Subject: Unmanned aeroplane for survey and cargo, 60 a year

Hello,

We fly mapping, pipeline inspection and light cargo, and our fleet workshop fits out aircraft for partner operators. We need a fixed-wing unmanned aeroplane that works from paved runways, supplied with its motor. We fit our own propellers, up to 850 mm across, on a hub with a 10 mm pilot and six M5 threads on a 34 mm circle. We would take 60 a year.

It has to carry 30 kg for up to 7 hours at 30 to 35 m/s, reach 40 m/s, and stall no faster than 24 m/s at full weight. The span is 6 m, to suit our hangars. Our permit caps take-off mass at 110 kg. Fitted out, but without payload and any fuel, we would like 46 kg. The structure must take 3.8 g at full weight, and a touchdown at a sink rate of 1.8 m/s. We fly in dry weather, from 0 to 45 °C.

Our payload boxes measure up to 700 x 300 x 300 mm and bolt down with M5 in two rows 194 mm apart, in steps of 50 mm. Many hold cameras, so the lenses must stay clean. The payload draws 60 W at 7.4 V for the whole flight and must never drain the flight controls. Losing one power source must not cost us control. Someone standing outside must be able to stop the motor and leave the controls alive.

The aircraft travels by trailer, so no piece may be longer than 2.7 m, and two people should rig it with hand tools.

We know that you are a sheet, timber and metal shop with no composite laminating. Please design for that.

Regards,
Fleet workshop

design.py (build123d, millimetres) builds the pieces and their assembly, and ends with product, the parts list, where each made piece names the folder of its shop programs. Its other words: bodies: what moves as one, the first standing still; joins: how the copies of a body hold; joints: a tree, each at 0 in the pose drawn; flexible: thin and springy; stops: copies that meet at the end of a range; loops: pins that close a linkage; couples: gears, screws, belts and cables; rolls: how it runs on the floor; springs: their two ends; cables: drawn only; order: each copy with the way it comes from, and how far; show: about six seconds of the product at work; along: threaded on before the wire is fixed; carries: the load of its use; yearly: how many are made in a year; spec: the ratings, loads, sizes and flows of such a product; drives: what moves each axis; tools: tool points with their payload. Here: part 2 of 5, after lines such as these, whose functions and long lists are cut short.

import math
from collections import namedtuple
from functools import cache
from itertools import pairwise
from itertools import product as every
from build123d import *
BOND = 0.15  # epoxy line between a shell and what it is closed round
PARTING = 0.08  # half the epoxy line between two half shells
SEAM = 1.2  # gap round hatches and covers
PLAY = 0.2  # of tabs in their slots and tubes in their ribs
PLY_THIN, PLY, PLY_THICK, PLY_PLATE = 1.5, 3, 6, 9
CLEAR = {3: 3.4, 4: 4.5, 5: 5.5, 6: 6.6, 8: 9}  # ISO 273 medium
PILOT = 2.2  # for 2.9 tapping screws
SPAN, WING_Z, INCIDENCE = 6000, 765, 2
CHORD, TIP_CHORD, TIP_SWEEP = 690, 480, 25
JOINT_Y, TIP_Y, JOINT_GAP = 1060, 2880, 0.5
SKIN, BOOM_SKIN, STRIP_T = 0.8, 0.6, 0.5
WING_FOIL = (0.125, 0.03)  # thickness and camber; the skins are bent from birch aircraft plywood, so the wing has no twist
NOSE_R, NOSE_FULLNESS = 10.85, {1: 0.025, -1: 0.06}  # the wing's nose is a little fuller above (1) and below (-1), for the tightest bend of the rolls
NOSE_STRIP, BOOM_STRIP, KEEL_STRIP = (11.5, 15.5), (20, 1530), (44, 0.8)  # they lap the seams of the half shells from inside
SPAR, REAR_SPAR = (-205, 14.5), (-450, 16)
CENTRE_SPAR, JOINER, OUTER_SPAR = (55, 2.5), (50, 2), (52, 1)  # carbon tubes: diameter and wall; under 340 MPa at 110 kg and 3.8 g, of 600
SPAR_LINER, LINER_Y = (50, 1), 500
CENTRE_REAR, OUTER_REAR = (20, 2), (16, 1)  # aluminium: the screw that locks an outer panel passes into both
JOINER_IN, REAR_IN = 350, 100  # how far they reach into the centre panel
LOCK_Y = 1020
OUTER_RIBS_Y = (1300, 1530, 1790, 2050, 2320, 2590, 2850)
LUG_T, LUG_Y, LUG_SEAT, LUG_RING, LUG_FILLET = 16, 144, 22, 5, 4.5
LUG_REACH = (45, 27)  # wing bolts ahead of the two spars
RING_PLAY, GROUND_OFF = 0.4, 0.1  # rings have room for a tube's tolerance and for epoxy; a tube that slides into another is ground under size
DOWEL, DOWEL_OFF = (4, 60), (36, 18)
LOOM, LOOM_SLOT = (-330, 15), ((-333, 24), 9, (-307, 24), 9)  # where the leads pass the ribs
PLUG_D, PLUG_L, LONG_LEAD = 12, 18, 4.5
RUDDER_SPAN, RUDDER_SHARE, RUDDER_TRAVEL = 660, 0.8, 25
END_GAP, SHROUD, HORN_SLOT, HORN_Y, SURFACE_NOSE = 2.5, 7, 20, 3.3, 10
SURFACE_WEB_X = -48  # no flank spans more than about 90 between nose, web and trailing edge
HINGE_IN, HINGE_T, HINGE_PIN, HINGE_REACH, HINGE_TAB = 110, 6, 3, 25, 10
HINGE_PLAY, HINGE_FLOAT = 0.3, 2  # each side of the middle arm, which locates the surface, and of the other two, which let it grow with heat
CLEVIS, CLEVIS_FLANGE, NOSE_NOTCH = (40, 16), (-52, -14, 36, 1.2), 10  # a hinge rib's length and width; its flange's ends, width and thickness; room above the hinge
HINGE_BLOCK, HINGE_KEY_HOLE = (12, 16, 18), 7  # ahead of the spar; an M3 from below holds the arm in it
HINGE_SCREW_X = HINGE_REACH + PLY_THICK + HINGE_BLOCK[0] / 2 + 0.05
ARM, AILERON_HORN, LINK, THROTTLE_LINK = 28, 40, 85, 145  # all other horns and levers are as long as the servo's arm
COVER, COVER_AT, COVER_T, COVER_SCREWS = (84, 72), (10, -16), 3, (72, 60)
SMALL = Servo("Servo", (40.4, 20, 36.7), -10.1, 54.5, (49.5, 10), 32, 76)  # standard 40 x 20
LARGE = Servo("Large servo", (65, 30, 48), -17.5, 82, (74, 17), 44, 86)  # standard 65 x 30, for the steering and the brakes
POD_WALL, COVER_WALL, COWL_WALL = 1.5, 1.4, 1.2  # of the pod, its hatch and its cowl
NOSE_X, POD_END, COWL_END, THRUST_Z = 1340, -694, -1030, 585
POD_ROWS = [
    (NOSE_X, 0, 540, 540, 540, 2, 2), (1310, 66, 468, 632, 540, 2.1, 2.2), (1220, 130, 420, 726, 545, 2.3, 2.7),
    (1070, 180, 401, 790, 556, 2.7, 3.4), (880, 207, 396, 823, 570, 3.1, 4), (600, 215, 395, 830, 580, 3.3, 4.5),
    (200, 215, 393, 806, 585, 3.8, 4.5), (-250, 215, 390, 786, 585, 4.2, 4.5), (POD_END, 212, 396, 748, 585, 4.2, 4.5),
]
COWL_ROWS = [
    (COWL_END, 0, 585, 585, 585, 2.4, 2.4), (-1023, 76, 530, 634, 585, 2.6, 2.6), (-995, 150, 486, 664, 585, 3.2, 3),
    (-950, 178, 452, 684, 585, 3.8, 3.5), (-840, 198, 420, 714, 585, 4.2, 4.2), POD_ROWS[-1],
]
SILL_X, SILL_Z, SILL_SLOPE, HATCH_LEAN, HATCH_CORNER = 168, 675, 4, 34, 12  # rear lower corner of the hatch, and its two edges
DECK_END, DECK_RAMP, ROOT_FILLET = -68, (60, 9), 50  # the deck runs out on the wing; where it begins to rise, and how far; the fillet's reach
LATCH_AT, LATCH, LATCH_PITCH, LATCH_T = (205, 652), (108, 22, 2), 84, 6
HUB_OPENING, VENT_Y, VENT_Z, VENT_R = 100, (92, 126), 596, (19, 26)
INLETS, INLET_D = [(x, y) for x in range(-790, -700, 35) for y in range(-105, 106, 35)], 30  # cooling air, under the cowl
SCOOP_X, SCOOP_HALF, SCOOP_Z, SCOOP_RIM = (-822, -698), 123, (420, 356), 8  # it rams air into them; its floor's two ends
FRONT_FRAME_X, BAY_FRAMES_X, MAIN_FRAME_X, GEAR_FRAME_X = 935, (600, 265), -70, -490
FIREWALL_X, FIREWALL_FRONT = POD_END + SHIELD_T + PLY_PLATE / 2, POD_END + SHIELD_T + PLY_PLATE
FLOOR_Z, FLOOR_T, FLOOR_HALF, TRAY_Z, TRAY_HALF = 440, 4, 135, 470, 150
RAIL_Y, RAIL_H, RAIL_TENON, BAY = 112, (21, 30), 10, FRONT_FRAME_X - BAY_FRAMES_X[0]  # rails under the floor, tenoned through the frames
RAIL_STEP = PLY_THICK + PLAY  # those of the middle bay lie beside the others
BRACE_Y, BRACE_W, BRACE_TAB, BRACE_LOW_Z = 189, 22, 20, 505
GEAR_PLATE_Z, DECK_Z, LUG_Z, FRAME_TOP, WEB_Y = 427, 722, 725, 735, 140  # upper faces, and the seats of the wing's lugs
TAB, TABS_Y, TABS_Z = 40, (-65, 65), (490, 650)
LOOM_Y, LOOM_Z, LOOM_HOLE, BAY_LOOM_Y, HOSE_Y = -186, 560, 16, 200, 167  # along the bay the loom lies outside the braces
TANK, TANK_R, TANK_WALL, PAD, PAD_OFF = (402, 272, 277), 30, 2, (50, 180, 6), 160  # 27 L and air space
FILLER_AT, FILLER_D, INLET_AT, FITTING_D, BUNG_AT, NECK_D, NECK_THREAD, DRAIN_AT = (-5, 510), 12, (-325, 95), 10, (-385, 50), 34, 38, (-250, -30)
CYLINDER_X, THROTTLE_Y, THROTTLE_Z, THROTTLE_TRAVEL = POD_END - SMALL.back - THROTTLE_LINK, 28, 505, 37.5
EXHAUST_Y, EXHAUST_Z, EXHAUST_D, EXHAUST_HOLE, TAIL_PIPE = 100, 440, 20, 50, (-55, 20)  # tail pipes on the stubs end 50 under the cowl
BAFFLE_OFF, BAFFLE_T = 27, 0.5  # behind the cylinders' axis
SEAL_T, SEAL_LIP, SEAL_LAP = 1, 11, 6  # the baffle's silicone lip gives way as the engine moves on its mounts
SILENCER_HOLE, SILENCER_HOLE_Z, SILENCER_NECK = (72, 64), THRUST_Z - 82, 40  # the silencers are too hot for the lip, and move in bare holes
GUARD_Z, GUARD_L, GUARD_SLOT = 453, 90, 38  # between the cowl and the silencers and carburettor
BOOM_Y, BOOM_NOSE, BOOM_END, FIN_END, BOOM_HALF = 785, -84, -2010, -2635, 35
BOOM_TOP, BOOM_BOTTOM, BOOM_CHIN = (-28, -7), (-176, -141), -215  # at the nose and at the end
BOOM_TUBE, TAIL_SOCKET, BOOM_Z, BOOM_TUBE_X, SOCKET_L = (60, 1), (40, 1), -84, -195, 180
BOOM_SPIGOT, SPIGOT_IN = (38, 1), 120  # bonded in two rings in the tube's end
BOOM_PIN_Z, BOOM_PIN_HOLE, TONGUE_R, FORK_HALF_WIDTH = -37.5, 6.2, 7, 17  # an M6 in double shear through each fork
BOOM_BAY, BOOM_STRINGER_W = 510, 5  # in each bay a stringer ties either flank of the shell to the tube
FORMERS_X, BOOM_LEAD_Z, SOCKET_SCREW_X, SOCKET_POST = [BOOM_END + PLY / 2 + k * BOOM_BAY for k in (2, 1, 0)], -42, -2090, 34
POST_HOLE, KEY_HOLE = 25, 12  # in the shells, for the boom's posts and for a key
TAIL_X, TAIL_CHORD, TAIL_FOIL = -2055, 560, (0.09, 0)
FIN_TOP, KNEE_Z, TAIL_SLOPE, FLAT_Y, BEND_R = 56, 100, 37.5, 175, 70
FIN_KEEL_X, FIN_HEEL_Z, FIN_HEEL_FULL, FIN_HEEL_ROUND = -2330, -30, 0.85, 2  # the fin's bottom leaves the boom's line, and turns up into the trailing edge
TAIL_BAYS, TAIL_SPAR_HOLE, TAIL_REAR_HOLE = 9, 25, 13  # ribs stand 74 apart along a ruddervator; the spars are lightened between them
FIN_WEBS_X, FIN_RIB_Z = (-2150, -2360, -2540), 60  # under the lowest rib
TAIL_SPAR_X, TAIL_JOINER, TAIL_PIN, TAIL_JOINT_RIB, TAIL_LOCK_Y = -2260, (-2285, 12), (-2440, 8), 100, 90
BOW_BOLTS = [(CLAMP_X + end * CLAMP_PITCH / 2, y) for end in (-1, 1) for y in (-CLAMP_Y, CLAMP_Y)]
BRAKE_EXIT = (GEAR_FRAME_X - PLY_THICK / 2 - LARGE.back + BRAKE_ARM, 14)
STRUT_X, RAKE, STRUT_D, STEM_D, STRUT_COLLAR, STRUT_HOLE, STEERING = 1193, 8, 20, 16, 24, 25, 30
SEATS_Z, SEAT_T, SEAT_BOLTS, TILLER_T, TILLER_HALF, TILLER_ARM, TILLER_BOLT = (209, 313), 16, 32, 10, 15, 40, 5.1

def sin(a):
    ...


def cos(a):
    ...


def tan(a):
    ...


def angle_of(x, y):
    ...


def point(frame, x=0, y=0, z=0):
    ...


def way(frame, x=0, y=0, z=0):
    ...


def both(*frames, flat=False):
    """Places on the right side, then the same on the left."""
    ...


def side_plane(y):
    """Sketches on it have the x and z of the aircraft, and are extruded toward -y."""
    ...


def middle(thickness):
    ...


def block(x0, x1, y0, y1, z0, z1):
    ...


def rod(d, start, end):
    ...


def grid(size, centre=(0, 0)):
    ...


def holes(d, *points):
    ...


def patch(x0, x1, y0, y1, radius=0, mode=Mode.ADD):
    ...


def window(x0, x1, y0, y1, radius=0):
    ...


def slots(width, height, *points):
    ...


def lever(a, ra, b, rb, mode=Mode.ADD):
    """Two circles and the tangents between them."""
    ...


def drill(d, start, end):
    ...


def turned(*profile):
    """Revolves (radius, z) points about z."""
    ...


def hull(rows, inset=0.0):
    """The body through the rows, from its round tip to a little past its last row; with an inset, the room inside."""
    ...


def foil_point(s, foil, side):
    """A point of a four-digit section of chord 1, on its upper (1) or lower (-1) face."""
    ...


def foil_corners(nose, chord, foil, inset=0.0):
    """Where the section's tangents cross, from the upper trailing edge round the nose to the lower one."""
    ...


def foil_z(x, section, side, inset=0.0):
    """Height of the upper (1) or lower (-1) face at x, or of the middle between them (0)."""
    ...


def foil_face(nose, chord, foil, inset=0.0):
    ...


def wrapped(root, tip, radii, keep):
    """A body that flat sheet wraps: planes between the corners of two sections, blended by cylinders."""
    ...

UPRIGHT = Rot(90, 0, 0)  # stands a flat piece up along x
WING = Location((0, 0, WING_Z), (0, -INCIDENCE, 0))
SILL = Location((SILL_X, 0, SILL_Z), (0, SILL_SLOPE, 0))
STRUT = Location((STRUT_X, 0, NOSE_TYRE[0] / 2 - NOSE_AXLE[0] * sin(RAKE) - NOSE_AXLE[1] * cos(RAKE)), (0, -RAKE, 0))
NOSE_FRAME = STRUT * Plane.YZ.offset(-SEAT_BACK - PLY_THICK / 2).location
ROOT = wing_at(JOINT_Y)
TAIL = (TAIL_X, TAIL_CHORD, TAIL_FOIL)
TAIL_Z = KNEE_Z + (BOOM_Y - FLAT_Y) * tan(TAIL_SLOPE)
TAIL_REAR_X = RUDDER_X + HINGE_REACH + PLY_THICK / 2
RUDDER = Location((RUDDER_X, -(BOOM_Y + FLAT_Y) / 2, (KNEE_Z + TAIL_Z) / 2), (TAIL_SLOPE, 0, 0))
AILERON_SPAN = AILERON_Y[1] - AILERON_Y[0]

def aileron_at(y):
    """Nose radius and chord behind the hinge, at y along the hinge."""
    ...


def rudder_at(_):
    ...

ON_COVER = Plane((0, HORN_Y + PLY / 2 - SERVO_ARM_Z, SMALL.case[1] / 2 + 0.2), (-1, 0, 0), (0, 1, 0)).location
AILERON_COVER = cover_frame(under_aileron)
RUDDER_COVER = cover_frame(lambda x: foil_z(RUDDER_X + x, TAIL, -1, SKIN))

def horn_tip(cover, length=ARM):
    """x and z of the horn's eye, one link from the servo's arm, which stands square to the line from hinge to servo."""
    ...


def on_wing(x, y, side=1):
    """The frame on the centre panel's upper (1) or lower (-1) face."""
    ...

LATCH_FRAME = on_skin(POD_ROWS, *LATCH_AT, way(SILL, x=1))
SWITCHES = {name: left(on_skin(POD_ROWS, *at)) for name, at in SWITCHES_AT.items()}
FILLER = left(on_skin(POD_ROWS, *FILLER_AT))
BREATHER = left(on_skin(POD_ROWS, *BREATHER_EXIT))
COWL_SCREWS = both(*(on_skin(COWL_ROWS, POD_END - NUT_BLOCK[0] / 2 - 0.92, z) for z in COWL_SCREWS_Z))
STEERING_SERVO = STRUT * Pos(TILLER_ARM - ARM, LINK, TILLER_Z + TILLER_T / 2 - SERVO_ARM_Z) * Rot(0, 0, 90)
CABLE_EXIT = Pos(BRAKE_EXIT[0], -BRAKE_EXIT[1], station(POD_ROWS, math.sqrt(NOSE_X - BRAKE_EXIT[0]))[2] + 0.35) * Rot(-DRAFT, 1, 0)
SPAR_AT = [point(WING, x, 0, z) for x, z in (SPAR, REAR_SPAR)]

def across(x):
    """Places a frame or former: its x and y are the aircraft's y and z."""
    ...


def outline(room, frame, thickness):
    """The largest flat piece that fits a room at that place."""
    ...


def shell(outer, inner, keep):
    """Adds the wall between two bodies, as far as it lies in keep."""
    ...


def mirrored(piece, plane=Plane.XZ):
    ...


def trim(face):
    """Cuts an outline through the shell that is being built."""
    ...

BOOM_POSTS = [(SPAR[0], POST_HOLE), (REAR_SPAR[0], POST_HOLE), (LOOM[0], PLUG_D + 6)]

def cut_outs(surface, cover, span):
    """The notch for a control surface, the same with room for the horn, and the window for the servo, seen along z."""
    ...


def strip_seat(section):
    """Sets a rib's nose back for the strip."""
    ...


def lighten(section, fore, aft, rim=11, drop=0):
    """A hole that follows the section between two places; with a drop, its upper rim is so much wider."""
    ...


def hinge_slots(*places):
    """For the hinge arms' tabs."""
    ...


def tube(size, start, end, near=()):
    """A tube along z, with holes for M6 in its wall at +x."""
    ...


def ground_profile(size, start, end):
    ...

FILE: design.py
def ground_tube(size, start, end, near=()):
    """The same, ground to slide into another, with a lead-in at both ends."""
    bore = size[0] / 2 - size[1]
    with BuildPart() as part:
        turned(*ground_profile(size, start, end), (bore, end), (bore, start))
        for z in near:
            drill(CLEAR[6], (size[0], 0, z), (0, 0, z))
    return part.part


def make_centre_spar():
    return tube(CENTRE_SPAR, JOINT_GAP - JOINT_Y, JOINT_Y - JOINT_GAP)


def make_spar_liner():
    return ground_tube(SPAR_LINER, -LINER_Y, LINER_Y)


def make_centre_rear_spar():
    return tube(CENTRE_REAR, JOINT_GAP - JOINT_Y, JOINT_Y - JOINT_GAP, near=(-LOCK_Y, LOCK_Y))


def make_joiner():
    return ground_tube(JOINER, JOINT_Y - JOINER_IN, JOINT_Y + JOINER_IN)


OUTER_SPAR_L, BOOM_TUBE_L = OUTER_RIBS_Y[-2] + 5 - JOINT_Y, BOOM_TUBE_X - BOOM_END - PLY


def make_outer_spar():
    return tube(OUTER_SPAR, JOINT_Y + JOINT_GAP, JOINT_Y + JOINT_GAP + OUTER_SPAR_L)  # the skins carry the last bay


INCIDENCE_ENDS = JOINT_Y - REAR_IN, OUTER_RIBS_Y[1] + 5


def make_incidence_tube():
    return ground_tube(OUTER_REAR, *INCIDENCE_ENDS, near=(LOCK_Y,))


def dowel_at(k, turn=0):
    return -DOWEL_OFF[k] * cos(turn), -DOWEL_OFF[k] * sin(turn)


def wing_lug(k):
    """Bonded round a spar and bolted to a cleat of the pod with an M8."""
    radius, drop, reach = (CENTRE_SPAR, CENTRE_REAR)[k][0] / 2 + LUG_RING, SPAR_AT[k].Z - LUG_Z, LUG_REACH[k]
    ear = dowel_at(k, INCIDENCE)
    with BuildPart() as lug:
        with BuildSketch(middle(LUG_T)) as sketch:
            lever((0, 0), radius, ear, LUG_RING)
            Polygon((ear[0] - 4, ear[1] - 3), (-radius / 2, -drop), (reach + 10, -drop), (reach + 10, LUG_SEAT - drop), (radius, LUG_SEAT - drop), (radius, 0), align=None)
            fillet(sketch.vertices().sort_by_distance((radius, LUG_SEAT - drop))[0], LUG_FILLET)
            holes(2 * (radius - LUG_RING) + RING_PLAY, (0, 0))
            holes(DOWEL[0] + 0.1, ear)
        extrude(amount=LUG_T)
        drill(CLEAR[8], (reach, -drop, 0), (reach, 0, 0))
    return lug.part


def make_front_wing_lug():
    return wing_lug(0)


def make_rear_wing_lug():
    return wing_lug(1)


def collar(bore, post):
    """A ring that is bonded round a tube, with a post toward -y, tapped M6."""
    radius = bore / 2 + LUG_RING
    with BuildPart() as part:
        with BuildSketch(middle(LUG_T)) as sketch:
            Circle(radius)
            patch(-LUG_T / 2, LUG_T / 2, -post, 0)
            fillet([v for v in sketch.vertices() if abs(math.hypot(v.X, v.Y) - radius) < 0.01 and v.Y < -1], LUG_FILLET)
            holes(bore + RING_PLAY, (0, 0))
        extrude(amount=LUG_T)
        drill(6, (0, -post, 0), (0, 0, 0))
    return part.part


def boom_post(k):
    """Bonded round a spar."""
    bore, drop = (CENTRE_SPAR, CENTRE_REAR)[k][0], (SPAR, REAR_SPAR)[k][1] - BOOM_PIN_Z
    with BuildPart() as post:
        with BuildSketch(middle(LUG_T)) as sketch:
            Circle(bore / 2 + LUG_RING)
            lever((0, 0), TONGUE_R, (0, -drop), TONGUE_R)
            fillet([v for v in sketch.vertices() if abs(abs(v.X) - TONGUE_R) < 0.01 and 1 - drop < v.Y < -1], LUG_FILLET)
            lever((0, 0), bore / 2 + LUG_RING, dowel_at(k), LUG_RING)
            holes(bore + RING_PLAY, (0, 0))
            holes(DOWEL[0] + 0.1, dowel_at(k))
            holes(BOOM_PIN_HOLE, (0, -drop))
        extrude(amount=LUG_T)
    return post.part


LOCK_POST = round(foil_z(REAR_SPAR[0], ROOT, 1, SKIN) - REAR_SPAR[1] - 3)


def make_front_boom_post():
    return boom_post(0)


def make_rear_boom_post():
    return boom_post(1)


def make_lock_collar():
    return collar(CENTRE_REAR[0], LOCK_POST)


# ---------------------------------------------------------------- ailerons and ruddervators
def hinges(span):
    return span / 2 - HINGE_IN, HORN_Y - (PLY + CLEVIS[1]) / 2 - 0.05, HINGE_IN - span / 2


def surface_corners(radius, chord, inset):
    """Straight flanks that touch a circle about the hinge, and a nose that stays inside it."""
    lean = math.degrees(math.asin((radius - SKIN - PARTING) / chord))
    r = radius - inset
    upper = [(x, (r + x * sin(lean)) / cos(lean)) for x in (-r / sin(lean) if inset else -chord, SURFACE_NOSE - inset)]
    return upper + [(x, -z) for x, z in upper[::-1]]


def surface_face(radius, chord, inset):
    face = Face(Wire.make_polygon(surface_corners(radius, chord, inset)[2::-1]))
    return face.fillet_2d(SURFACE_NOSE - inset, face.vertices().group_by(Axis.X)[-1])


def surface_body(size_at, span, inset):
    half = span / 2 + 5 * inset
    root, tip = ([Vector(x, y, z) for x, z in surface_corners(*size_at(y), inset)] for y in (half + 9, -half - 9))
    return wrapped(root, tip, [SURFACE_NOSE - inset] * 2, block(-200, 50, -half, half, -50, 50))


@cache
def folded_skin(size_at, span):
    """One sheet, folded at the nose and closed along the trailing edge."""
    return surface_body(size_at, span, 0) - surface_body(size_at, span, SKIN)


def clevis_slots(span):
    """Middle and half width of the slot under each hinge; the middle one takes the horn too."""
    return [(y + horn / 2, (CLEVIS[1] + horn) / 2 + 0.3) for y, horn in zip(hinges(span), (0, PLY, 0))]


SLOT_END, SLOT_R = -CLEVIS[0] - 3, 3


@cache
def surface_skin(size_at, span):
    sheet = folded_skin(size_at, span)
    with BuildPart() as skin:
        add(sheet)
        for y, half in clevis_slots(span):
            with BuildSketch():
                patch(SLOT_END, 50, y - half, y + half, SLOT_R)
            extrude(amount=-50, mode=Mode.SUBTRACT)
            add(block(0, 50, y - half, y + half, -1, NOSE_NOTCH), mode=Mode.SUBTRACT)
    return skin.part


def make_right_aileron_skin():
    return surface_skin(aileron_at, AILERON_SPAN)


def make_left_aileron_skin():
    return mirrored(make_right_aileron_skin())


def make_right_ruddervator_skin():
    return surface_skin(rudder_at, RUDDER_SPAN)


def make_left_ruddervator_skin():
    return mirrored(make_right_ruddervator_skin())


def surface_rib(size, horn=None):
    """A rib that closes an end of the surface, or the horn, which is bonded to the middle hinge rib."""
    with BuildPart() as rib:
        with BuildSketch(middle(PLY)):
            add(surface_face(*size, SKIN + BOND))
            window(-200, -CLEVIS[0] if horn else -0.8 * size[1], -50, 50)
            if horn:
                lever((0, 0), 7, horn, 5)
                holes(3, horn)  # M3
        extrude(amount=PLY)
    return rib.part


def surface_web(size_at, span):
    """Runs the whole span behind the hinges, and is bonded to both flanks."""
    ends = []
    for y in (span / 2 - PLY - BOND, PLY + BOND - span / 2):
        tail, nose = map(Vector, surface_corners(*size_at(y), SKIN + 0.05)[:2])
        ends.append((y, nose.Y * (SURFACE_WEB_X - PLY_THIN / 2 - tail.X) / (nose.X - tail.X)))
    with BuildPart() as web:
        with BuildSketch(middle(PLY_THIN)):
            Polygon(*ends, *((y, -z) for y, z in ends[::-1]), align=None)
        extrude(amount=PLY_THIN)
    return web.part


def make_aileron_web():
    return surface_web(aileron_at, AILERON_SPAN)


def make_ruddervator_web():
    return surface_web(rudder_at, RUDDER_SPAN)


def hinge_rib(size, play):
    """Two cheeks on a flange. With its arm pinned in, it goes into the skin's slot from below, up to the flange."""
    (length, width), (aft, fore, wide, thick) = CLEVIS, CLEVIS_FLANGE
    nose, tail = map(Vector, surface_corners(*size, 0)[2:])
    under = [tail + (nose - tail) * ((x - tail.X) / (nose.X - tail.X)) - Vector(0, BOND) for x in (aft, -length, fore)]
    with BuildPart() as rib:
        with BuildSketch(middle(width)):
            add(surface_face(*size, SKIN + BOND))
            window(-200, -length, -50, 50)
            Polygon((-length, 0), under[1], under[2], (fore, 0), align=None)
        extrude(amount=width)
        add(block(2 - length, 50, -50, 50, -HINGE_T / 2 - play, HINGE_T / 2 + play), mode=Mode.SUBTRACT)
        add(block(2 - length, fore + 4, -50, 50, 1.5 - width / 2, width / 2 - 1.5), mode=Mode.SUBTRACT)
        with BuildSketch(middle(wide)):
            Polygon(under[0], under[0] - Vector(0, thick), under[2] - Vector(0, thick), under[2], align=None)
        extrude(amount=wide)
        drill(HINGE_PIN + PLAY, (0, 0, -width), (0, 0, width))
    return rib.part


def make_aileron_root_rib():
    return surface_rib(aileron_at(AILERON_SPAN / 2 - PLY))


def make_aileron_inner_rib():
    return hinge_rib(aileron_at(hinges(AILERON_SPAN)[0]), HINGE_FLOAT)


def make_aileron_middle_rib():
    return hinge_rib(aileron_at(hinges(AILERON_SPAN)[1]), HINGE_PLAY)


def make_aileron_outer_rib():
    return hinge_rib(aileron_at(hinges(AILERON_SPAN)[2]), HINGE_FLOAT)


def make_aileron_tip_rib():
    return surface_rib(aileron_at(-AILERON_SPAN / 2))


def make_aileron_horn():
    return surface_rib(aileron_at(0), horn_tip(AILERON_COVER, AILERON_HORN))


def make_ruddervator_rib():
    return surface_rib(rudder_at(0))


def make_ruddervator_hinge_rib():
    return hinge_rib(rudder_at(0), HINGE_FLOAT)


def make_ruddervator_middle_rib():
    return hinge_rib(rudder_at(0), HINGE_PLAY)


def make_ruddervator_horn():
    return surface_rib(rudder_at(0), horn_tip(RUDDER_COVER))


HINGE_EYE = HINGE_PIN - 0.02  # the pin is pressed in


def make_hinge_arm():
    """Its foot bears on the spar."""
    with BuildPart() as arm:
        with BuildSketch(middle(HINGE_T)):
            lever((0, 0), 4.5, (HINGE_REACH + 5, 0), 8)
            window(HINGE_REACH, 50, -20, 20)
            patch(HINGE_REACH - 3, HINGE_SCREW_X + 5, -HINGE_TAB / 2, HINGE_TAB / 2, 1.5)
            holes(HINGE_EYE, (0, 0))
        extrude(amount=HINGE_T)
        drill(3, (HINGE_SCREW_X, -HINGE_TAB, 0), (HINGE_SCREW_X, HINGE_TAB, 0))
    return arm.part


def make_hinge_block():
    with BuildPart() as part:
        Box(*HINGE_BLOCK)
        add(block(-9, 9, -HINGE_TAB / 2, HINGE_TAB / 2 + 2 * PLAY, -HINGE_T / 2 - PLAY, HINGE_T / 2 + PLAY), mode=Mode.SUBTRACT)
        drill(CLEAR[3], (0, 0, 0), (0, -HINGE_TAB, 0))
    return part.part


def make_servo_frame():
    with BuildPart() as frame:
        with BuildSketch(middle(PLY_THICK)):
            RectangleRounded(COVER[0] + 20, COVER[1] + 20, 8)
            RectangleRounded(62, 52, 6, mode=Mode.SUBTRACT)
            holes(PILOT, *grid(COVER_SCREWS))
        extrude(amount=PLY_THICK)
    return frame.part


def make_right_servo_cover():
    """The servo lies on it, screwed to two posts, and comes out with it."""
    ears = point(ON_COVER).Y
    with BuildPart() as cover:
        with BuildSketch():
            with Locations(COVER_AT):
                RectangleRounded(*COVER, 4)
            holes(CLEAR[3], *grid(COVER_SCREWS, COVER_AT))
            window(-17, 17, HORN_Y - 2.5, HORN_Y + 2.5, 2)
        extrude(amount=-COVER_T)
        for end in (-1, 1):
            near = -SMALL.mid + end * (SMALL.case[0] / 2 + 0.3)
            add(block(near, near + end * 8.5, ears - 10, ears, 0, SMALL.case[1]))
        for x, y in grid(SMALL.holes, (SMALL.mid, 0)):
            drill(PILOT, point(ON_COVER, x, y), point(ON_COVER, x, y, -10))
    return cover.part


def make_left_servo_cover():
    return mirrored(make_right_servo_cover())


# ---------------------------------------------------------------- booms and tail
@cache
def boom_half(inset):
    """The right half of a boom: its side view, extruded and rounded."""
    past = 15 + inset
    top, bottom = ((BOOM_END - past, z[1] + (z[1] - z[0]) * past / (BOOM_NOSE - BOOM_END)) for z in (BOOM_TOP, BOOM_BOTTOM))
    corners = [(BOOM_NOSE + 50, BOOM_TOP[0]), (BOOM_CHIN, BOOM_BOTTOM[0])]
    with BuildPart() as half:
        with BuildSketch(side_plane(0)) as side:
            Polygon(bottom, corners[1], corners[0], top, align=None)
            for corner, radius in zip(corners, (BOOM_HALF + 2, 330)):
                fillet(side.vertices().sort_by_distance(corner)[0], radius)
            if inset:
                offset(amount=-inset)
        extrude(amount=BOOM_HALF - inset)
        fillet([e for e in half.edges().group_by(Axis.Y)[0] if e.center().X > BOOM_END], BOOM_HALF - inset - 0.5)
    return half.part


@cache
def make_right_boom_shell():
    outer, inner = boom_half(0), boom_half(BOOM_SKIN)
    with BuildPart() as boom:
        shell(outer, inner, block(BOOM_END + JOINT_GAP, 0, -99, -PARTING, -300, 99))
        for x, d in BOOM_POSTS:
            drill(d, (x, 0, 0), (x, 0, BOOM_Z))
    return boom.part


def make_left_boom_shell():
    half = make_right_boom_shell()
    with BuildPart() as boom:
        mirror(half, Plane.XZ)
        for x, _ in (SPAR, REAR_SPAR):
            drill(KEY_HOLE, (x, 0, BOOM_PIN_Z), (x, 99, BOOM_PIN_Z))
    return boom.part


STRIP_R = BOOM_HALF - BOOM_SKIN


def make_boom_strip():
    """Rolled to the shell's radius, with its back on z = 0."""
    half = math.degrees(BOOM_STRIP[0] / 2 / (STRIP_R - STRIP_T / 2))
    with BuildPart() as strip:
        with BuildSketch(Plane((0, 0, -STRIP_R), (0, 1, 0), (1, 0, 0))):
            Circle(STRIP_R)
            Circle(STRIP_R - STRIP_T, mode=Mode.SUBTRACT)
            Polygon((0, 0), (50 * tan(half), 50), (-50 * tan(half), 50), align=None, mode=Mode.INTERSECT)
        extrude(amount=BOOM_STRIP[1])
    return strip.part


@cache
def boom_seam(side):
    """The frame inside the shell's top (1) or bottom (-1), ahead of the rear former."""
    ends = [boom_half(BOOM_SKIN) & Edge.make_line((x, -0.2, -300), (x, -0.2, 99)) for x in (BOOM_END + 2 * PLY, FORMERS_X[0])]
    aft, fore = (Vector(end.vertices().sort_by(Axis.Z)[-(side > 0)]) for end in ends)
    return Location(aft, (0, -angle_of(fore.X - aft.X, fore.Z - aft.Z), 0)) * Rot(90 - 90 * side, 0, 0) * Pos(0, 0, -PARTING)


def make_boom_tube():
    return tube(BOOM_TUBE, -BOOM_TUBE_X, BOOM_TUBE_L - BOOM_TUBE_X)


def make_boom_stringer():
    with BuildPart() as strip:
        Box(BOOM_BAY - 2 * PLY, STRIP_R - BOOM_TUBE[0] / 2 - BOND, BOOM_STRINGER_W)
    return strip.part


SPIGOT_ENDS = -BOOM_END - SPIGOT_IN, SOCKET_L - BOOM_END


def make_boom_spigot():
    return ground_tube(BOOM_SPIGOT, *SPIGOT_ENDS, near=(-SOCKET_SCREW_X,))


def make_spigot_ring():
    return ring(BOOM_TUBE[0] - 2 * BOOM_TUBE[1] - 2 * BOND, BOOM_SPIGOT[0] + PLAY, PLY_PLATE)


def make_boom_collar():
    """Bonded round the boom's tube, with a fork toward -y for a post."""
    radius, half, pin, gap = BOOM_TUBE[0] / 2 + LUG_RING, FORK_HALF_WIDTH, BOOM_PIN_Z - BOOM_Z, (LUG_T + PLAY) / 2
    top, flank = pin + 8, BOOM_HALF - BOOM_SKIN - BOND
    with BuildPart() as part:
        with BuildSketch(middle(LUG_T)) as sketch:
            Circle(radius)
            Polygon((-half, 0), (-half, 3 - top), (4 - half, -top), (half - 4, -top), (half, 3 - top), (half, 0), align=None)
            fillet([v for v in sketch.vertices() if abs(math.hypot(v.X, v.Y) - radius) < 0.01 and v.Y < -1], 2 * LUG_FILLET)
            window(-gap, gap, -99, 1 - radius, LUG_FILLET)
            chamfer([v for v in sketch.vertices().group_by(Axis.Y)[0] if abs(v.X) < gap + 1], 1)
            patch(-flank, flank, -99, 99, mode=Mode.INTERSECT)
            holes(BOOM_TUBE[0] + RING_PLAY, (0, 0))
        extrude(amount=LUG_T)
        drill(BOOM_PIN_HOLE, (0, -pin, 0), (half, -pin, 0))
        drill(6, (0, -pin, 0), (-half, -pin, 0))
    return part.part


def make_plug_saddle():
    """Stands on the boom's tube and holds the plug that meets the wing's socket."""
    half, seat = PLUG_D / 2 + 4, Pos(-LOOM[0], 0) * on_wing(LOOM[0], 0, -1)
    under = point(seat, z=-PLUG_L).Z
    with BuildPart() as saddle:
        with BuildSketch(Plane.YZ):
            patch(-half, half, BOOM_Z, under + 9, 3)
            window(-PLUG_D / 2 - PLAY, PLUG_D / 2 + PLAY, BOOM_Z, under, 2)
            holes(BOOM_TUBE[0] + PLAY, (0, BOOM_Z))
        extrude(amount=half, both=True)
        drill(PLUG_D + PLAY, point(seat), point(seat, z=-PLUG_L - 4))
    return saddle.part


def boom_former(x):
    half = outline(boom_half(BOOM_SKIN + BOND), across(x), PLY)
    with BuildPart() as former:
        with BuildSketch(middle(PLY)):
            add(half)
            mirror(about=Plane.YZ)
            for side in (1, -1) * (x != FORMERS_X[2]):
                seam = point(boom_seam(side), x - point(boom_seam(side)).X).Z
                with BuildSketch(mode=Mode.PRIVATE) as seat:
                    patch(-BOOM_STRIP[0] / 2 - 0.5, BOOM_STRIP[0] / 2 + 0.5, seam - 9, seam + 9)
                    holes(2 * (STRIP_R - STRIP_T - PARTING), (0, seam - side * STRIP_R))
                add(seat.sketch, mode=Mode.SUBTRACT)
            holes((BOOM_SPIGOT if x == FORMERS_X[2] else BOOM_TUBE)[0] + PLAY, (0, BOOM_Z))
            holes(PLUG_D + PLAY, (0, BOOM_LEAD_Z))
        extrude(amount=PLY)
    return former.part


def make_front_boom_former():
    return boom_former(FORMERS_X[0])


def make_middle_boom_former():
    return boom_former(FORMERS_X[1])


def make_rear_boom_former():
    return boom_former(FORMERS_X[2])


@cache
def tail_thickness():
    """Half the room inside the tail's section, at even steps round it from the nose."""
    return [0, *(foil_z(TAIL_X - SKIN - (TAIL_CHORD - 2 * SKIN) * (1 - cos(a / 4)) / 2, TAIL, 1, SKIN) - PARTING * (a < 680) for a in range(15, 720, 15)), 0]


def tail_half_width(share):
    table = tail_thickness()
    k, t = divmod(math.acos(1 - 2 * min(share, 1)) / math.pi * (len(table) - 1.000001), 1)
    fore, aft = table[int(k) : int(k) + 2]
    return fore + (aft - fore) * t if aft else fore * (1 - t) ** 2  # the trailing edge is a wedge


def ease(t):
    t = min(max(t, 0), 1)
    return t * t * (3 - 2 * t)


@cache
def fin_chord(s):
    """The ends of a section of the fin's root. They fan out from the boom's end (s = 0) to the tail's level chord (1)."""
    fore, aft, low, high = BOOM_END - JOINT_GAP, TAIL_X - TAIL_CHORD + SKIN, BOOM_BOTTOM[1] + SKIN, BOOM_TOP[1] - SKIN
    keel, corner, heel = Vector(FIN_KEEL_X, 0, low), Vector(aft, 0, low), Vector(aft, 0, FIN_HEEL_Z)
    turn = Edge.make_bezier(keel, *(p + (corner - p) * FIN_HEEL_FULL for p in (keel, heel)), heel)
    edge = Wire([Edge.make_line((fore, 0, low), keel), turn, Edge.make_line(heel, (aft, 0, FIN_TOP))])
    return Vector(fore + (TAIL_X - SKIN - fore) * sin(90 * s), 0, FIN_TOP + (high - FIN_TOP) * cos(90 * s)), edge @ s


def fin_point(s, a):
    """Inside the skin, a degrees round that section from the blend; outboard for 0 to 180."""
    (start, end), v, radius = fin_chord(s), (1 - cos(a)) / 2, BOOM_HALF - SKIN
    thickest, corner = tail_half_width(0.3), radius / (BOOM_TOP[1] - BOOM_BOTTOM[1] - 2 * SKIN)
    half = tail_half_width(max(0.3, v * (start.X - end.X) / (TAIL_CHORD - 2 * SKIN))) + (radius - thickest) * ease(1 - s / 0.9)
    nose, keel, heel = (math.sqrt(1 - max(1 - t, 0) ** 2) for t in (v / corner, (1 - v) / corner, (1 - v) * TAIL_CHORD / (FIN_HEEL_ROUND * half + 1e-9)))
    half *= (nose + (tail_half_width(min(v, 0.3)) / thickest - nose) * ease(s)) * (keel + (heel - keel) * ease(4 * s - 2))
    return start + (end - start) * v - Vector(0, math.copysign(half, sin(a)), 0)


def fin_normal(s, a):
    step = 0.05 + 3 * cos(a / 2) ** 2
    along = fin_point(min(s + 1e-3, 1), a) - fin_point(max(s - 1e-3, 0), a) if 0 < s < 1 else Vector(s - 1, 0, s)
    return (fin_point(s, a - step) - fin_point(s, a + step)).cross(along).normalized()


@cache
def fin_seam(s):
    """The two angles at which the skins part: on the outline, as seen square to the sloping panel."""
    ends = []
    for outer, inner in ((20, -70), (110, 200)):
        for _ in range(20):
            a = (outer + inner) / 2
            outer, inner = (a, inner) if fin_normal(s, a).dot(way(RUDDER, z=1)) > 0 else (outer, a)
        ends.append(round(a, 2))
    return ends


def fin_curve(s, side, out, gap):
    first, last = fin_seam(s)
    turns = [first + (last - 180 + 180 * side - first) * (cos(24) - cos(24 + 5 * k)) / (cos(24) - cos(174)) for k in range(31)]
    return Edge.make_spline([fin_point(s, a) + fin_normal(s, a - side * 0.4 * (a == turns[-1])) * out - Vector(0, side * gap, 0) for a in turns], parameters=list(range(31)))


def closed(a, b):
    return Wire([a, Edge.make_line(a @ 1, b @ 1), b, Edge.make_line(b @ 0, a @ 0)])


def fin_wall(s, side):
    return closed(*(fin_curve(s, side, out, PARTING) for out in (SKIN, 0)))


def fin_room(s):
    return closed(*(fin_curve(s, side, 0, PARTING / 2) for side in (1, -1)))


FIN_SECTIONS = [k / 30 for k in range(31)]


@cache
def fin_body():
    """The room inside the fin's root."""
    return Solid.make_loft([fin_room(s) for s in FIN_SECTIONS])


def make_fin_former():
    shape = outline(fin_body(), across(BOOM_END - JOINT_GAP - PLY_THICK / 2), PLY_THICK - 1)
    with BuildPart() as former:
        with BuildSketch(middle(PLY_THICK)):
            add(shape)
            holes(TAIL_SOCKET[0] + PLAY, (0, BOOM_Z))
            holes(PLUG_D + PLAY, (0, BOOM_LEAD_Z))
        extrude(amount=PLY_THICK)
    return former.part


def fin_web(x, *openings):
    """Stands across the fin's root, from its bottom to its lowest rib."""
    shape = outline(fin_body(), across(x), PLY_THIN)
    with BuildPart() as web:
        with BuildSketch(middle(PLY_THIN)):
            add(Pos(BOND, 0) * shape)
            add(Pos(-BOND, 0) * shape, mode=Mode.INTERSECT)
            for d, z in openings:
                holes(d, (0, z))
        extrude(amount=PLY_THIN)
    return web.part


def make_front_fin_web():
    return fin_web(FIN_WEBS_X[0], (TAIL_SOCKET[0] + PLAY, BOOM_Z), *((30, BOOM_LEAD_Z + 36 * k) for k in range(3)))


def make_middle_fin_web():
    return fin_web(FIN_WEBS_X[1], *((28, BOOM_LEAD_Z + 36 * k) for k in range(-1, 3)))


def make_rear_fin_web():
    return fin_web(FIN_WEBS_X[2])


def make_tail_socket():
    return tube(TAIL_SOCKET, JOINT_GAP - BOOM_END, PLY_THICK - TAIL_SPAR_X, near=(-SOCKET_SCREW_X,))


def make_socket_collar():
    return collar(TAIL_SOCKET[0], SOCKET_POST)


def tail_path(start, end):
    """The tail's mean line, right half: fin, knee, sloping panel, shoulder, flat."""
    with BuildLine(Plane.YZ) as path:
        FilletPolyline((-BOOM_Y, start), (-BOOM_Y, KNEE_Z), (-FLAT_Y, TAIL_Z), (end, TAIL_Z), radius=BEND_R)
    return Wire(path.line.edges())


def tail_body(sections, end=-JOINT_GAP):
    """Lofted through the root's sections, with the last one carried on along the mean line."""
    sections = [Pos(0, -BOOM_Y) * section for section in sections]
    panel = Solid.sweep(Face(sections[-1]), tail_path(FIN_TOP, end))
    faces = [face for part in (Solid.make_loft(sections), panel) for face in part.faces() if any(abs(v.Z - FIN_TOP) > 0.01 for v in face.vertices())]
    return RUDDER.inverse() * Solid(Shell(faces))


TAIL_SCREW = Location((TAIL_JOINER[0], -TAIL_LOCK_Y, TAIL_Z + foil_z(TAIL_JOINER[0] + CLEAR[4], TAIL, -1)), (180, 0, 0))
TAIL_SKIN_HOLES = [(d, RUDDER.inverse() * at) for d, at in ((CLEAR[4], TAIL_SCREW), (KEY_HOLE, Location((SOCKET_SCREW_X, -BOOM_Y, BOOM_BOTTOM[1]), (180, 0, 0))))]


@cache
def tail_skin(side):
    wall = tail_body([fin_wall(s, side) for s in FIN_SECTIONS])
    *notches, servo_window = cut_outs(Location(), RUDDER_COVER, RUDDER_SPAN)
    with BuildPart() as skin:
        add(wall, clean=False)
        trim(notches[side < 0])
        if side < 0:
            trim(servo_window)
            for d, at in TAIL_SKIN_HOLES:
                drill(d, point(at, z=5), point(at, z=-5))
            for y in hinges(RUDDER_SPAN):
                drill(HINGE_KEY_HOLE, (HINGE_SCREW_X, y, 0), (HINGE_SCREW_X, y, -50))
    return skin.part


def make_right_tail_top():
    return tail_skin(1)


def make_right_tail_bottom():
    return tail_skin(-1)


def make_left_tail_top():
    return mirrored(tail_skin(1))


def make_left_tail_bottom():
    return mirrored(tail_skin(-1))


@cache
def tail_room(end=-JOINT_GAP):
    return tail_body([fin_room(s) for s in FIN_SECTIONS], end)

def tail_spar(x):
    """A spar's outline, in one piece from the fin's bottom to the middle of the flat."""
    return outline(RUDDER * tail_room(), across(x), PLY_THICK)


TAIL_EDGE = RUDDER_SPAN / 2 + END_GAP + PLY / 2
TAIL_BAY = 2 * TAIL_EDGE / TAIL_BAYS
TAIL_HOLES = [(k + 0.5) * TAIL_BAY / 2 - TAIL_EDGE for k in range(2 * TAIL_BAYS)]


def on_slope(y):
    return tuple(point(RUDDER, y=y))[1:]


def make_tail_front_spar():
    shape = tail_spar(TAIL_SPAR_X)
    with BuildPart() as spar:
        with BuildSketch(middle(PLY_THICK)):
            add(shape)
            holes(TAIL_SOCKET[0] + PLAY, (-BOOM_Y, BOOM_Z))
            holes(8, (-BOOM_Y, BOOM_LEAD_Z))
            holes(TAIL_SPAR_HOLE, *map(on_slope, TAIL_HOLES))
        extrude(amount=PLY_THICK)
    return spar.part


def make_tail_rear_spar():
    shape = tail_spar(TAIL_REAR_X)
    with BuildPart() as spar:
        with BuildSketch(middle(PLY_THICK)):
            add(shape)
            holes(TAIL_REAR_HOLE, *(on_slope(y) for y in TAIL_HOLES if min(abs(y - at) for at in hinges(RUDDER_SPAN)) > 30))
            hinge_slots(*(Location(on_slope(y), TAIL_SLOPE) for y in hinges(RUDDER_SPAN)))
        extrude(amount=PLY_THICK)
    return spar.part


def tail_rib(fore, aft):
    """Adds the tail's section between two places."""
    add(foil_face(*TAIL, SKIN + BOND))
    patch(aft + PLY_THICK / 2 + 0.05, fore - PLY_THICK / 2 - 0.05, -50, 50, mode=Mode.INTERSECT)


def make_tail_nose_rib():
    with BuildPart() as rib:
        with BuildSketch(middle(PLY_THIN)):
            tail_rib(BOOM_END, TAIL_SPAR_X)
            strip_seat(TAIL)
            lighten(TAIL, TAIL_X - 45, TAIL_SPAR_X + 30, 8)
        extrude(amount=PLY_THIN)
    return rib.part


def make_tail_light_rib():
    with BuildPart() as rib:
        with BuildSketch(middle(PLY_THIN)):
            tail_rib(TAIL_SPAR_X, TAIL_REAR_X)
            lighten(TAIL, TAIL_SPAR_X - 30, TAIL_REAR_X + 25, 8)
        extrude(amount=PLY_THIN)
    return rib.part


def make_tail_rib():
    with BuildPart() as rib:
        with BuildSketch(middle(PLY)):
            tail_rib(TAIL_SPAR_X, TAIL_REAR_X)
            lighten(TAIL, TAIL_JOINER[0] - 36, TAIL_PIN[0] + 24, 9)
            for x, d in (TAIL_JOINER, TAIL_PIN):
                holes(d + PLAY, (x, 0))
        extrude(amount=PLY)
    return rib.part


def make_tail_end_rib():
    with BuildPart() as rib:
        with BuildSketch(middle(PLY)):
            tail_rib(TAIL_REAR_X, TAIL_X - 0.96 * TAIL_CHORD)
        extrude(amount=PLY)
    return rib.part


def make_tail_joiner():
    with BuildPart() as joiner:
        Cylinder(TAIL_JOINER[1] / 2, 2 * TAIL_JOINT_RIB + 20)
        for z in (-TAIL_LOCK_Y, TAIL_LOCK_Y):
            drill(4, (0, -9, z), (0, 9, z))  # M4
    return joiner.part


def make_tail_pin():
    with BuildPart() as pin:
        Cylinder(TAIL_PIN[1] / 2, 2 * TAIL_JOINT_RIB + 20)
    return pin.part


def make_tail_lock_block():
    """Fills the room between the joiner and the skin under its screw."""
    width = 2 * (TAIL_JOINT_RIB - PLY / 2 - TAIL_LOCK_Y) - 0.1
    with BuildPart() as part:
        with BuildSketch(middle(width)):
            add(Pos(-TAIL_JOINER[0], 0) * foil_face(*TAIL, SKIN + BOND))
            patch(-10, 10, -40, 10, 1, Mode.INTERSECT)
            holes(TAIL_JOINER[1] + 0.3, (0, 0))
        extrude(amount=width)
        drill(CLEAR[4], (0, 0, 0), (0, -40, 0))
    return part.part


# ---------------------------------------------------------------- pod
def hatch_edge(rise, gap=0.0):
    """x and z of the hatch's rear edge, so high above the sill."""
    p = point(SILL, gap / cos(HATCH_LEAN) - rise * tan(HATCH_LEAN), 0, rise)
    return p.X, p.Z


@cache
def wing_profile():
    """The wing's section with a seam round it, from above the deck's end round the nose to the trailing edge."""
    return [point(WING, p.X, 0, p.Y) for p in foil_corners(*ROOT, -0.6) if p.Y < 0 or p.X > 2 * DECK_END]


def faired(p):
    """A point of the pod, drawn up into the wing's upper face and out into its leading edge."""
    local, (start, rise) = point(WING.inverse(), *p), DECK_RAMP
    share = max(-local.X / CHORD, NOSE_R / CHORD)
    upper, lower = (foil_point(share, WING_FOIL, side) * CHORD for side in (1, -1))
    off = (Vector(local.X, local.Z) - (upper + lower) / 2).length - (upper - lower).length / 2
    fade, wide = ease((p.X - FAIRED_X[1]) / (DECK_END - 50 - FAIRED_X[1])), abs(p.Y) / POD_ROWS[-2][1]
    flare = 1.5 * math.tanh(0.7 * max(1 - off / ROOT_FILLET, 0) ** 3) * (1 - wide)
    lift = rise * (max(start - p.X, 0) / (start - DECK_END)) ** 2.5 * ease((p.Z - SILL_Z - 30) / 90)
    return p + Vector(0, p.Y * flare, lift) * fade


FAIRED_X = POD_ROWS[-3][0], POD_ROWS[-2][0]


@cache
def pod_body(inset=0.0):
    """The pod with its wing root; with an inset, the room inside."""
    def in_root(face):
        return FAIRED_X[1] < face.position_at(0.5, 0.5).X < FAIRED_X[0]

    def spot(outer, inner, u, t):
        p, a, b = (outer.position_at(t + dt, u + du) for du, dt in ((0, 0), (1e-4, 0), (0, -1e-4)))
        if p.Z < SILL_Z - 50 or u in (0, 1):
            return inner.position_at(t, u)
        plain, turned_in = ((f(a) - f(p)).cross(f(b) - f(p)).normalized() * math.copysign(inset, b.Y) for f in (Vector, faired))
        q = inner.position_at(t, u) + faired(p) - p + turned_in - plain
        return Vector(q.X, q.Y * (t < 1), q.Z)

    outers, inners = (sorted(filter(in_root, hull(POD_ROWS, depth).faces()), key=lambda f: (f.center().Z > THRUST_Z, f.center().Y)) for depth in (0.0, inset))
    us, ts = ([k / count for k in range(count + 1)] for count in (40, 30))
    root = Shell.make_loft([Wire([Edge.make_spline([spot(*pair, u, t) for t in ts], parameters=ts) for pair in zip(outers, inners)]) for u in us])
    return Solid(Shell([*root.faces(), *(face for face in hull(POD_ROWS, inset).faces() if not in_root(face))]))


@cache
def pod_openings():
    """What is trimmed off the pod, seen from the side: the hatch, and the wing's saddle."""
    saddle, nose = [(p.X, p.Z) for p in wing_profile()], point(SILL, NOSE_X - SILL_X + 60)
    with BuildSketch() as sketch:
        Polygon(hatch_edge(250), hatch_edge(0), (nose.X, nose.Z), (nose.X, 900), align=None)
        Polygon((POD_END - 60, 900), (POD_END - 60, saddle[-1][1]), *saddle[::-1], (saddle[0][0], 900), align=None)
        fillet(sketch.vertices().sort_by_distance(hatch_edge(0))[0], HATCH_CORNER)
        fillet([sketch.vertices().sort_by_distance(p)[0] for p in saddle if p[0] > DECK_END], NOSE_R + 0.5)
    return sketch.faces()


@cache
def pod_half():
    outer, inner, waste = pod_body(), pod_body(POD_WALL), [side_plane(0) * face for face in pod_openings()]
    with BuildPart() as pod:
        shell(outer, inner, block(POD_END, NOSE_X + 9, -300, -PARTING, 0, 999))
        trim(waste)
        drill(STRUT_HOLE, point(STRUT), point(STRUT, z=SEATS_Z[0]))
        for x, y in BOW_BOLTS[::2]:
            drill(POST_HOLE, (x, y, 0), (x, y, GEAR_PLATE_Z))
        drill(6.2, (BRAKE_EXIT[0], -BRAKE_EXIT[1], 0), (BRAKE_EXIT[0], -BRAKE_EXIT[1], GEAR_PLATE_Z))
        drill(6.2, (*DRAIN_AT, 0), (*DRAIN_AT, GEAR_PLATE_Z))
        for x, size in LATCH_SCREWS:
            drill(CLEAR[size], point(LATCH_FRAME, x, 0, 5), point(LATCH_FRAME, x, 0, -5))
    return pod.part


LEFT_HOLES = [*((at, 6.2) for at in (*SWITCHES.values(), BREATHER)), (FILLER, FILLER_D + PLAY)]
LATCH_SCREWS = [(-LATCH_PITCH / 2, 4), (0, 5), (LATCH_PITCH / 2, 4)]


def make_right_pod_shell():
    return pod_half()


def make_left_pod_shell():
    half = pod_half()
    with BuildPart() as pod:
        mirror(half, Plane.XZ)
        for at, d in LEFT_HOLES:
            drill(d, point(at, z=5), point(at, z=-5))
    return pod.part


def make_keel_strip():
    with BuildPart() as strip:  # both half shells are bonded to it
        keep = block(FIREWALL_FRONT + 1, NOSE_X, -KEEL_STRIP[0] / 2, KEEL_STRIP[0] / 2, 0, POD_ROWS[0][4] - 10)
        shell(hull(POD_ROWS, POD_WALL + BOND), hull(POD_ROWS, POD_WALL + BOND + KEEL_STRIP[1]), keep)
        drill(STRUT_HOLE, point(STRUT), point(STRUT, z=SEATS_Z[0]))
        for at in both(CABLE_EXIT):
            drill(CLEAR[6], point(at, z=-5), point(at, z=5))
    return strip.part


def make_hatch():
    """In the sill's frame."""
    edge = [(SEAM / cos(HATCH_LEAN) - z * tan(HATCH_LEAN), z) for z in (300, SEAM)]
    with BuildSketch(side_plane(300)) as side:
        Polygon(*edge, (NOSE_X, SEAM), (NOSE_X, 300), align=None)
        fillet(side.vertices().sort_by_distance(edge[1])[0], HATCH_CORNER)
    with BuildPart() as hatch:
        shell(SILL.inverse() * hull(POD_ROWS), SILL.inverse() * hull(POD_ROWS, COVER_WALL), Solid.extrude(side.sketch.face(), (0, -600, 0)))
    return hatch.part


def cowl_openings():
    """For the propeller hub and the cooling air, seen from the front."""
    with BuildSketch() as sketch:
        with Locations((0, THRUST_Z)):
            Circle(HUB_OPENING / 2)
        for side in (-1, 1):
            lever((side * VENT_Y[0], VENT_Z - 4), VENT_R[0], (side * VENT_Y[1], VENT_Z), VENT_R[1])
    return sketch.faces()


COWL_HOLES = [*((INLET_D, x, y) for x, y in INLETS), *((EXHAUST_HOLE, CYLINDER_X, y) for y in (-EXHAUST_Y, EXHAUST_Y))]


def make_cowl():
    faces = [across(COWL_END - 9) * face for face in cowl_openings()]
    with BuildPart() as cowl:
        shell(hull(COWL_ROWS), hull(COWL_ROWS, COWL_WALL), block(COWL_END - 9, POD_END - SEAM, -300, 300, 0, 999))
        extrude(faces, 120, dir=(1, 0, 0), mode=Mode.SUBTRACT, clean=False)
        add([rod(d, (x, y, 0), (x, y, THRUST_Z)) for d, x, y in COWL_HOLES], mode=Mode.SUBTRACT, clean=False)
        add([rod(CLEAR[4], point(at, z=5), point(at, z=-5)) for at in COWL_SCREWS], mode=Mode.SUBTRACT, clean=False)
    return cowl.part


def make_scoop():
    """A chin scoop with a rim that is bonded to the cowl."""
    (aft, fore), boxes = SCOOP_X, []
    for wall in (0, COWL_WALL):
        with BuildPart() as box:
            with BuildSketch(side_plane(0)) as side:
                Polygon((aft + wall, THRUST_Z), (aft + wall, SCOOP_Z[0] + wall), (aft + 60, SCOOP_Z[1] + wall), (fore + wall, SCOOP_Z[1] + wall), (fore + wall, THRUST_Z), align=None)
                fillet(side.vertices().sort_by_distance((aft + 60, SCOOP_Z[1]))[0], 80 - wall)
            extrude(amount=SCOOP_HALF - wall, both=True)
        boxes.append(box.solid())
    rim = hull(COWL_ROWS, -BOND - COWL_WALL) & block(aft - SCOOP_RIM, fore, -SCOOP_HALF - SCOOP_RIM, SCOOP_HALF + SCOOP_RIM, 0, THROTTLE_Z)
    with BuildPart() as scoop:
        add(boxes[0].fuse(rim) - boxes[1] - hull(COWL_ROWS, -BOND), clean=False)
    return scoop.part


BAFFLE = across(CYLINDER_X - BAFFLE_OFF)


def silencer_holes():
    with Locations((-EXHAUST_Y, SILENCER_HOLE_Z), (EXHAUST_Y, SILENCER_HOLE_Z)):
        SlotOverall(*SILENCER_HOLE, rotation=90, mode=Mode.SUBTRACT)


def baffle_opening(grow, mode=Mode.SUBTRACT):
    """Round the crankcase and the cylinders, with room for the cowl to slide on."""
    patch(-70, 70, THRUST_Z - 16 - grow, THRUST_Z + 16 + grow, mode=mode)
    for side in (-1, 1):
        patch(side * (60 - grow), side * (130 + grow), THRUST_Z - 37.5 - grow, THRUST_Z + 37.5 + grow, 2 + grow, mode)
    with Locations((0, THRUST_Z)):
        Circle(48 + grow, mode=mode)


def make_baffle():
    """Bonded across the cowl, so that the air has to pass between the fins and round the silencers."""
    shape = outline(hull(COWL_ROWS, COWL_WALL + 0.03), BAFFLE, BAFFLE_T)
    with BuildPart() as baffle:
        with BuildSketch(middle(BAFFLE_T)):
            add(shape)
            baffle_opening(SEAL_LIP)
            silencer_holes()
            for y in (-EXHAUST_Y, EXHAUST_Y):
                patch(y - SILENCER_NECK / 2, y + SILENCER_NECK / 2, SILENCER_HOLE_Z, THRUST_Z, mode=Mode.SUBTRACT)
        extrude(amount=BAFFLE_T)
    return baffle.part


def make_baffle_seal():
    with BuildPart() as seal:  # bonded to the baffle's front by high-temperature silicone
        with BuildSketch(middle(SEAL_T)):
            baffle_opening(SEAL_LIP + SEAL_LAP, Mode.ADD)
            baffle_opening(0)
            silencer_holes()
        extrude(amount=SEAL_T)
    return seal.part


def make_exhaust_guard():
    """Shields the cowl from the silencers and the carburettor."""
    shape, aft = outline(hull(COWL_ROWS, COWL_WALL + 0.03), Pos(0, 0, GUARD_Z), BAFFLE_T), point(BAFFLE).X + BAFFLE_T / 2 + 0.05
    with BuildPart() as guard:
        with BuildSketch(middle(BAFFLE_T)):
            add(shape)
            patch(aft, aft + GUARD_L, -300, 300, mode=Mode.INTERSECT)
            for y in (-EXHAUST_Y, EXHAUST_Y):
                lever((CYLINDER_X, y), GUARD_SLOT / 2, (POD_END, y), GUARD_SLOT / 2, Mode.SUBTRACT)
        extrude(amount=BAFFLE_T)
    return guard.part


def bulkhead(frame, thickness=PLY_THICK):
    """Adds a frame's outline, up to the sill or to the wing."""
    add(outline(hull(POD_ROWS, POD_WALL + BOND), frame, thickness))
    if thickness == PLY_THICK:
        inside = outline(hull(POD_ROWS, POD_WALL + KEEL_STRIP[1] + 2 * BOND), frame, thickness)
        add(Pos(0, inside.bounding_box().min.Y) * Face.make_rect(KEEL_STRIP[0] + 1, 12) - inside, mode=Mode.SUBTRACT)
    under, up = point(SILL, z=-PLY_THICK - 0.03), way(SILL, z=1)
    top = min((under - point(frame, z=z)).dot(up) / way(frame, y=1).dot(up) for z in (-thickness / 2, thickness / 2))
    window(-300, 300, top if point(frame).X > SILL_X else FRAME_TOP, 999)


def bracket_holes(servo, frame, kind):
    holes(CLEAR[4], *(tuple(point(frame.inverse() * servo, x, kind.back, z))[:2] for x, z in bracket_screws(kind)))


def web_slots():
    slots(PLY_THICK + PLAY, TAB, *every((-WEB_Y, WEB_Y), TABS_Z))


def box_frame_holes():
    for side, (low, high) in every((-1, 1), ((470, 535), (585, 665))):
        window(side * 156, side * 178, low, high, 10)
    slots(TAB, PLY_PLATE, *((y, GEAR_PLATE_Z - PLY_PLATE / 2) for y in TABS_Y))


TRAY_END = point(NOSE_FRAME).X - (TRAY_Z - point(NOSE_FRAME).Z) * tan(RAKE) - PLY_THICK / 2 - 0.1


def make_nose_frame():
    with BuildPart() as frame:
        with BuildSketch(middle(PLY_THICK)):
            bulkhead(NOSE_FRAME)
            holes(CLEAR[5], *every((-SEAT_BOLTS / 2, SEAT_BOLTS / 2), SEATS_Z))
            bracket_holes(STEERING_SERVO, NOSE_FRAME, LARGE)
            holes(60, (-90, 300))
            holes(LOOM_HOLE, STEERING_LEAD)
            slots(TAB, FLOOR_T + 0.8, *((y, point(NOSE_FRAME.inverse(), TRAY_END + 3.4, 0, TRAY_Z - FLOOR_T / 2).Y) for y in TABS_Y))
        extrude(amount=PLY_THICK)
    return frame.part


STEERING_LEAD = (130, 293)
RAIL_TOP = FLOOR_Z - FLOOR_T - 0.05
FLOOR_TABS = [(y, FLOOR_Z - FLOOR_T / 2) for y in (-RAIL_Y, RAIL_Y)]


def under_sill(x):
    return SILL_Z - (x - SILL_X) * tan(SILL_SLOPE) - (PLY_THICK + 0.05) / cos(SILL_SLOPE)


def brace_tab_z(x):
    return round(under_sill(x)) - 35


def bay_slots(x):
    """For the tenons of the floor's rails and the tabs of the braces."""
    step = RAIL_STEP * (x in BAY_FRAMES_X)
    heights = [brace_tab_z(x)] * (x < FRONT_FRAME_X) + [BRACE_LOW_Z] * (x > MAIN_FRAME_X)
    slots(PLY_THICK + step, RAIL_TENON, *((side * (RAIL_Y - step / 2), RAIL_TOP - RAIL_H[0] + RAIL_TENON / 2) for side in (-1, 1)))
    slots(PLY_THICK, BRACE_TAB, *every((-BRACE_Y, BRACE_Y), heights))


def brace(k):
    """The diagonal of one bay's side: tabs in both frames, and gussets that are bonded to them and to the sill."""
    frames = MAIN_FRAME_X + k * BAY, MAIN_FRAME_X + (k + 1) * BAY
    aft, fore = frames[0] + PLY_THICK / 2 + 0.05, frames[1] - PLY_THICK / 2 - 0.05
    side = outline(hull(POD_ROWS, POD_WALL + 0.05), Pos(0, -BRACE_Y) * UPRIGHT, PLY_THICK)
    top, low = under_sill(aft), min(v.Y for v in (side & Edge.make_line((fore, 0), (fore, 999))).vertices())
    with BuildPart() as part:
        with BuildSketch(middle(PLY_THICK)):
            lever((aft, top - 15), BRACE_W / 2, (fore, low + 20), BRACE_W / 2)
            Polygon((aft, top), (aft, top - 55), (aft + 120, top - 16), (aft + 120, top), align=None)
            Polygon((fore, low - 20), (fore, BRACE_LOW_Z + 15), (fore - 110, low + 5), (fore - 110, low - 20), align=None)
            Polygon((aft, top), (aft, 0), (fore, 0), (fore, under_sill(fore)), align=None, mode=Mode.INTERSECT)
            add(side, mode=Mode.INTERSECT)
            for x, z, inward in ((frames[0], brace_tab_z(frames[0]), 1), (frames[1], BRACE_LOW_Z, -1)):
                patch(x - inward * PLY_THICK / 2, x + inward * PLY_THICK, z - BRACE_TAB / 2, z + BRACE_TAB / 2)
        extrude(amount=PLY_THICK)
    return part.part


def make_rear_brace():
    return brace(0)


def make_middle_brace():
    return brace(1)


def make_front_brace():
    return brace(2)


def make_front_frame():
    with BuildPart() as frame:
        with BuildSketch(middle(PLY_THICK)):
            bulkhead(across(FRONT_FRAME_X))
            window(-165, 165, TRAY_Z + 18, 590, 25)
            window(-70, 70, 420, 450, 12)
            bay_slots(FRONT_FRAME_X)
            slots(TAB, FLOOR_T + PLAY, *((y, TRAY_Z - FLOOR_T / 2) for y in TABS_Y), *FLOOR_TABS)
        extrude(amount=PLY_THICK)
    return frame.part


def bay_frame(x):
    with BuildPart() as frame:
        with BuildSketch(middle(PLY_THICK)):
            bulkhead(across(x))
            bay_slots(x)
            window(-171, 171, RAIL_TOP, 999, 10)  # the bay is 340 wide and 350 high, less the hatch's round shoulders
            holes(LOOM_HOLE, (-BAY_LOOM_Y, LOOM_Z), (BAY_LOOM_Y, LOOM_Z))
        extrude(amount=PLY_THICK)
    return frame.part


def make_front_bay_frame():
    return bay_frame(BAY_FRAMES_X[0])


def make_rear_bay_frame():
    return bay_frame(BAY_FRAMES_X[1])


def make_main_frame():
    with BuildPart() as frame:
        with BuildSketch(middle(PLY_THICK)):
            bulkhead(across(MAIN_FRAME_X))
            for side in (-1, 1):
                window(side * PAD[0] / 2, side * 115, 470, 675, 25)
                window(side * (WEB_Y + PLY_THICK / 2 - PLAY), side * 300, under_sill(MAIN_FRAME_X + PLY_THICK / 2), 999)
            bay_slots(MAIN_FRAME_X)
            web_slots()
            box_frame_holes()
            slots(TAB, FLOOR_T + PLAY, *FLOOR_TABS)
            holes(LOOM_HOLE, (-BAY_LOOM_Y, LOOM_Z), (BAY_LOOM_Y, LOOM_Z))
        extrude(amount=PLY_THICK)
    return frame.part
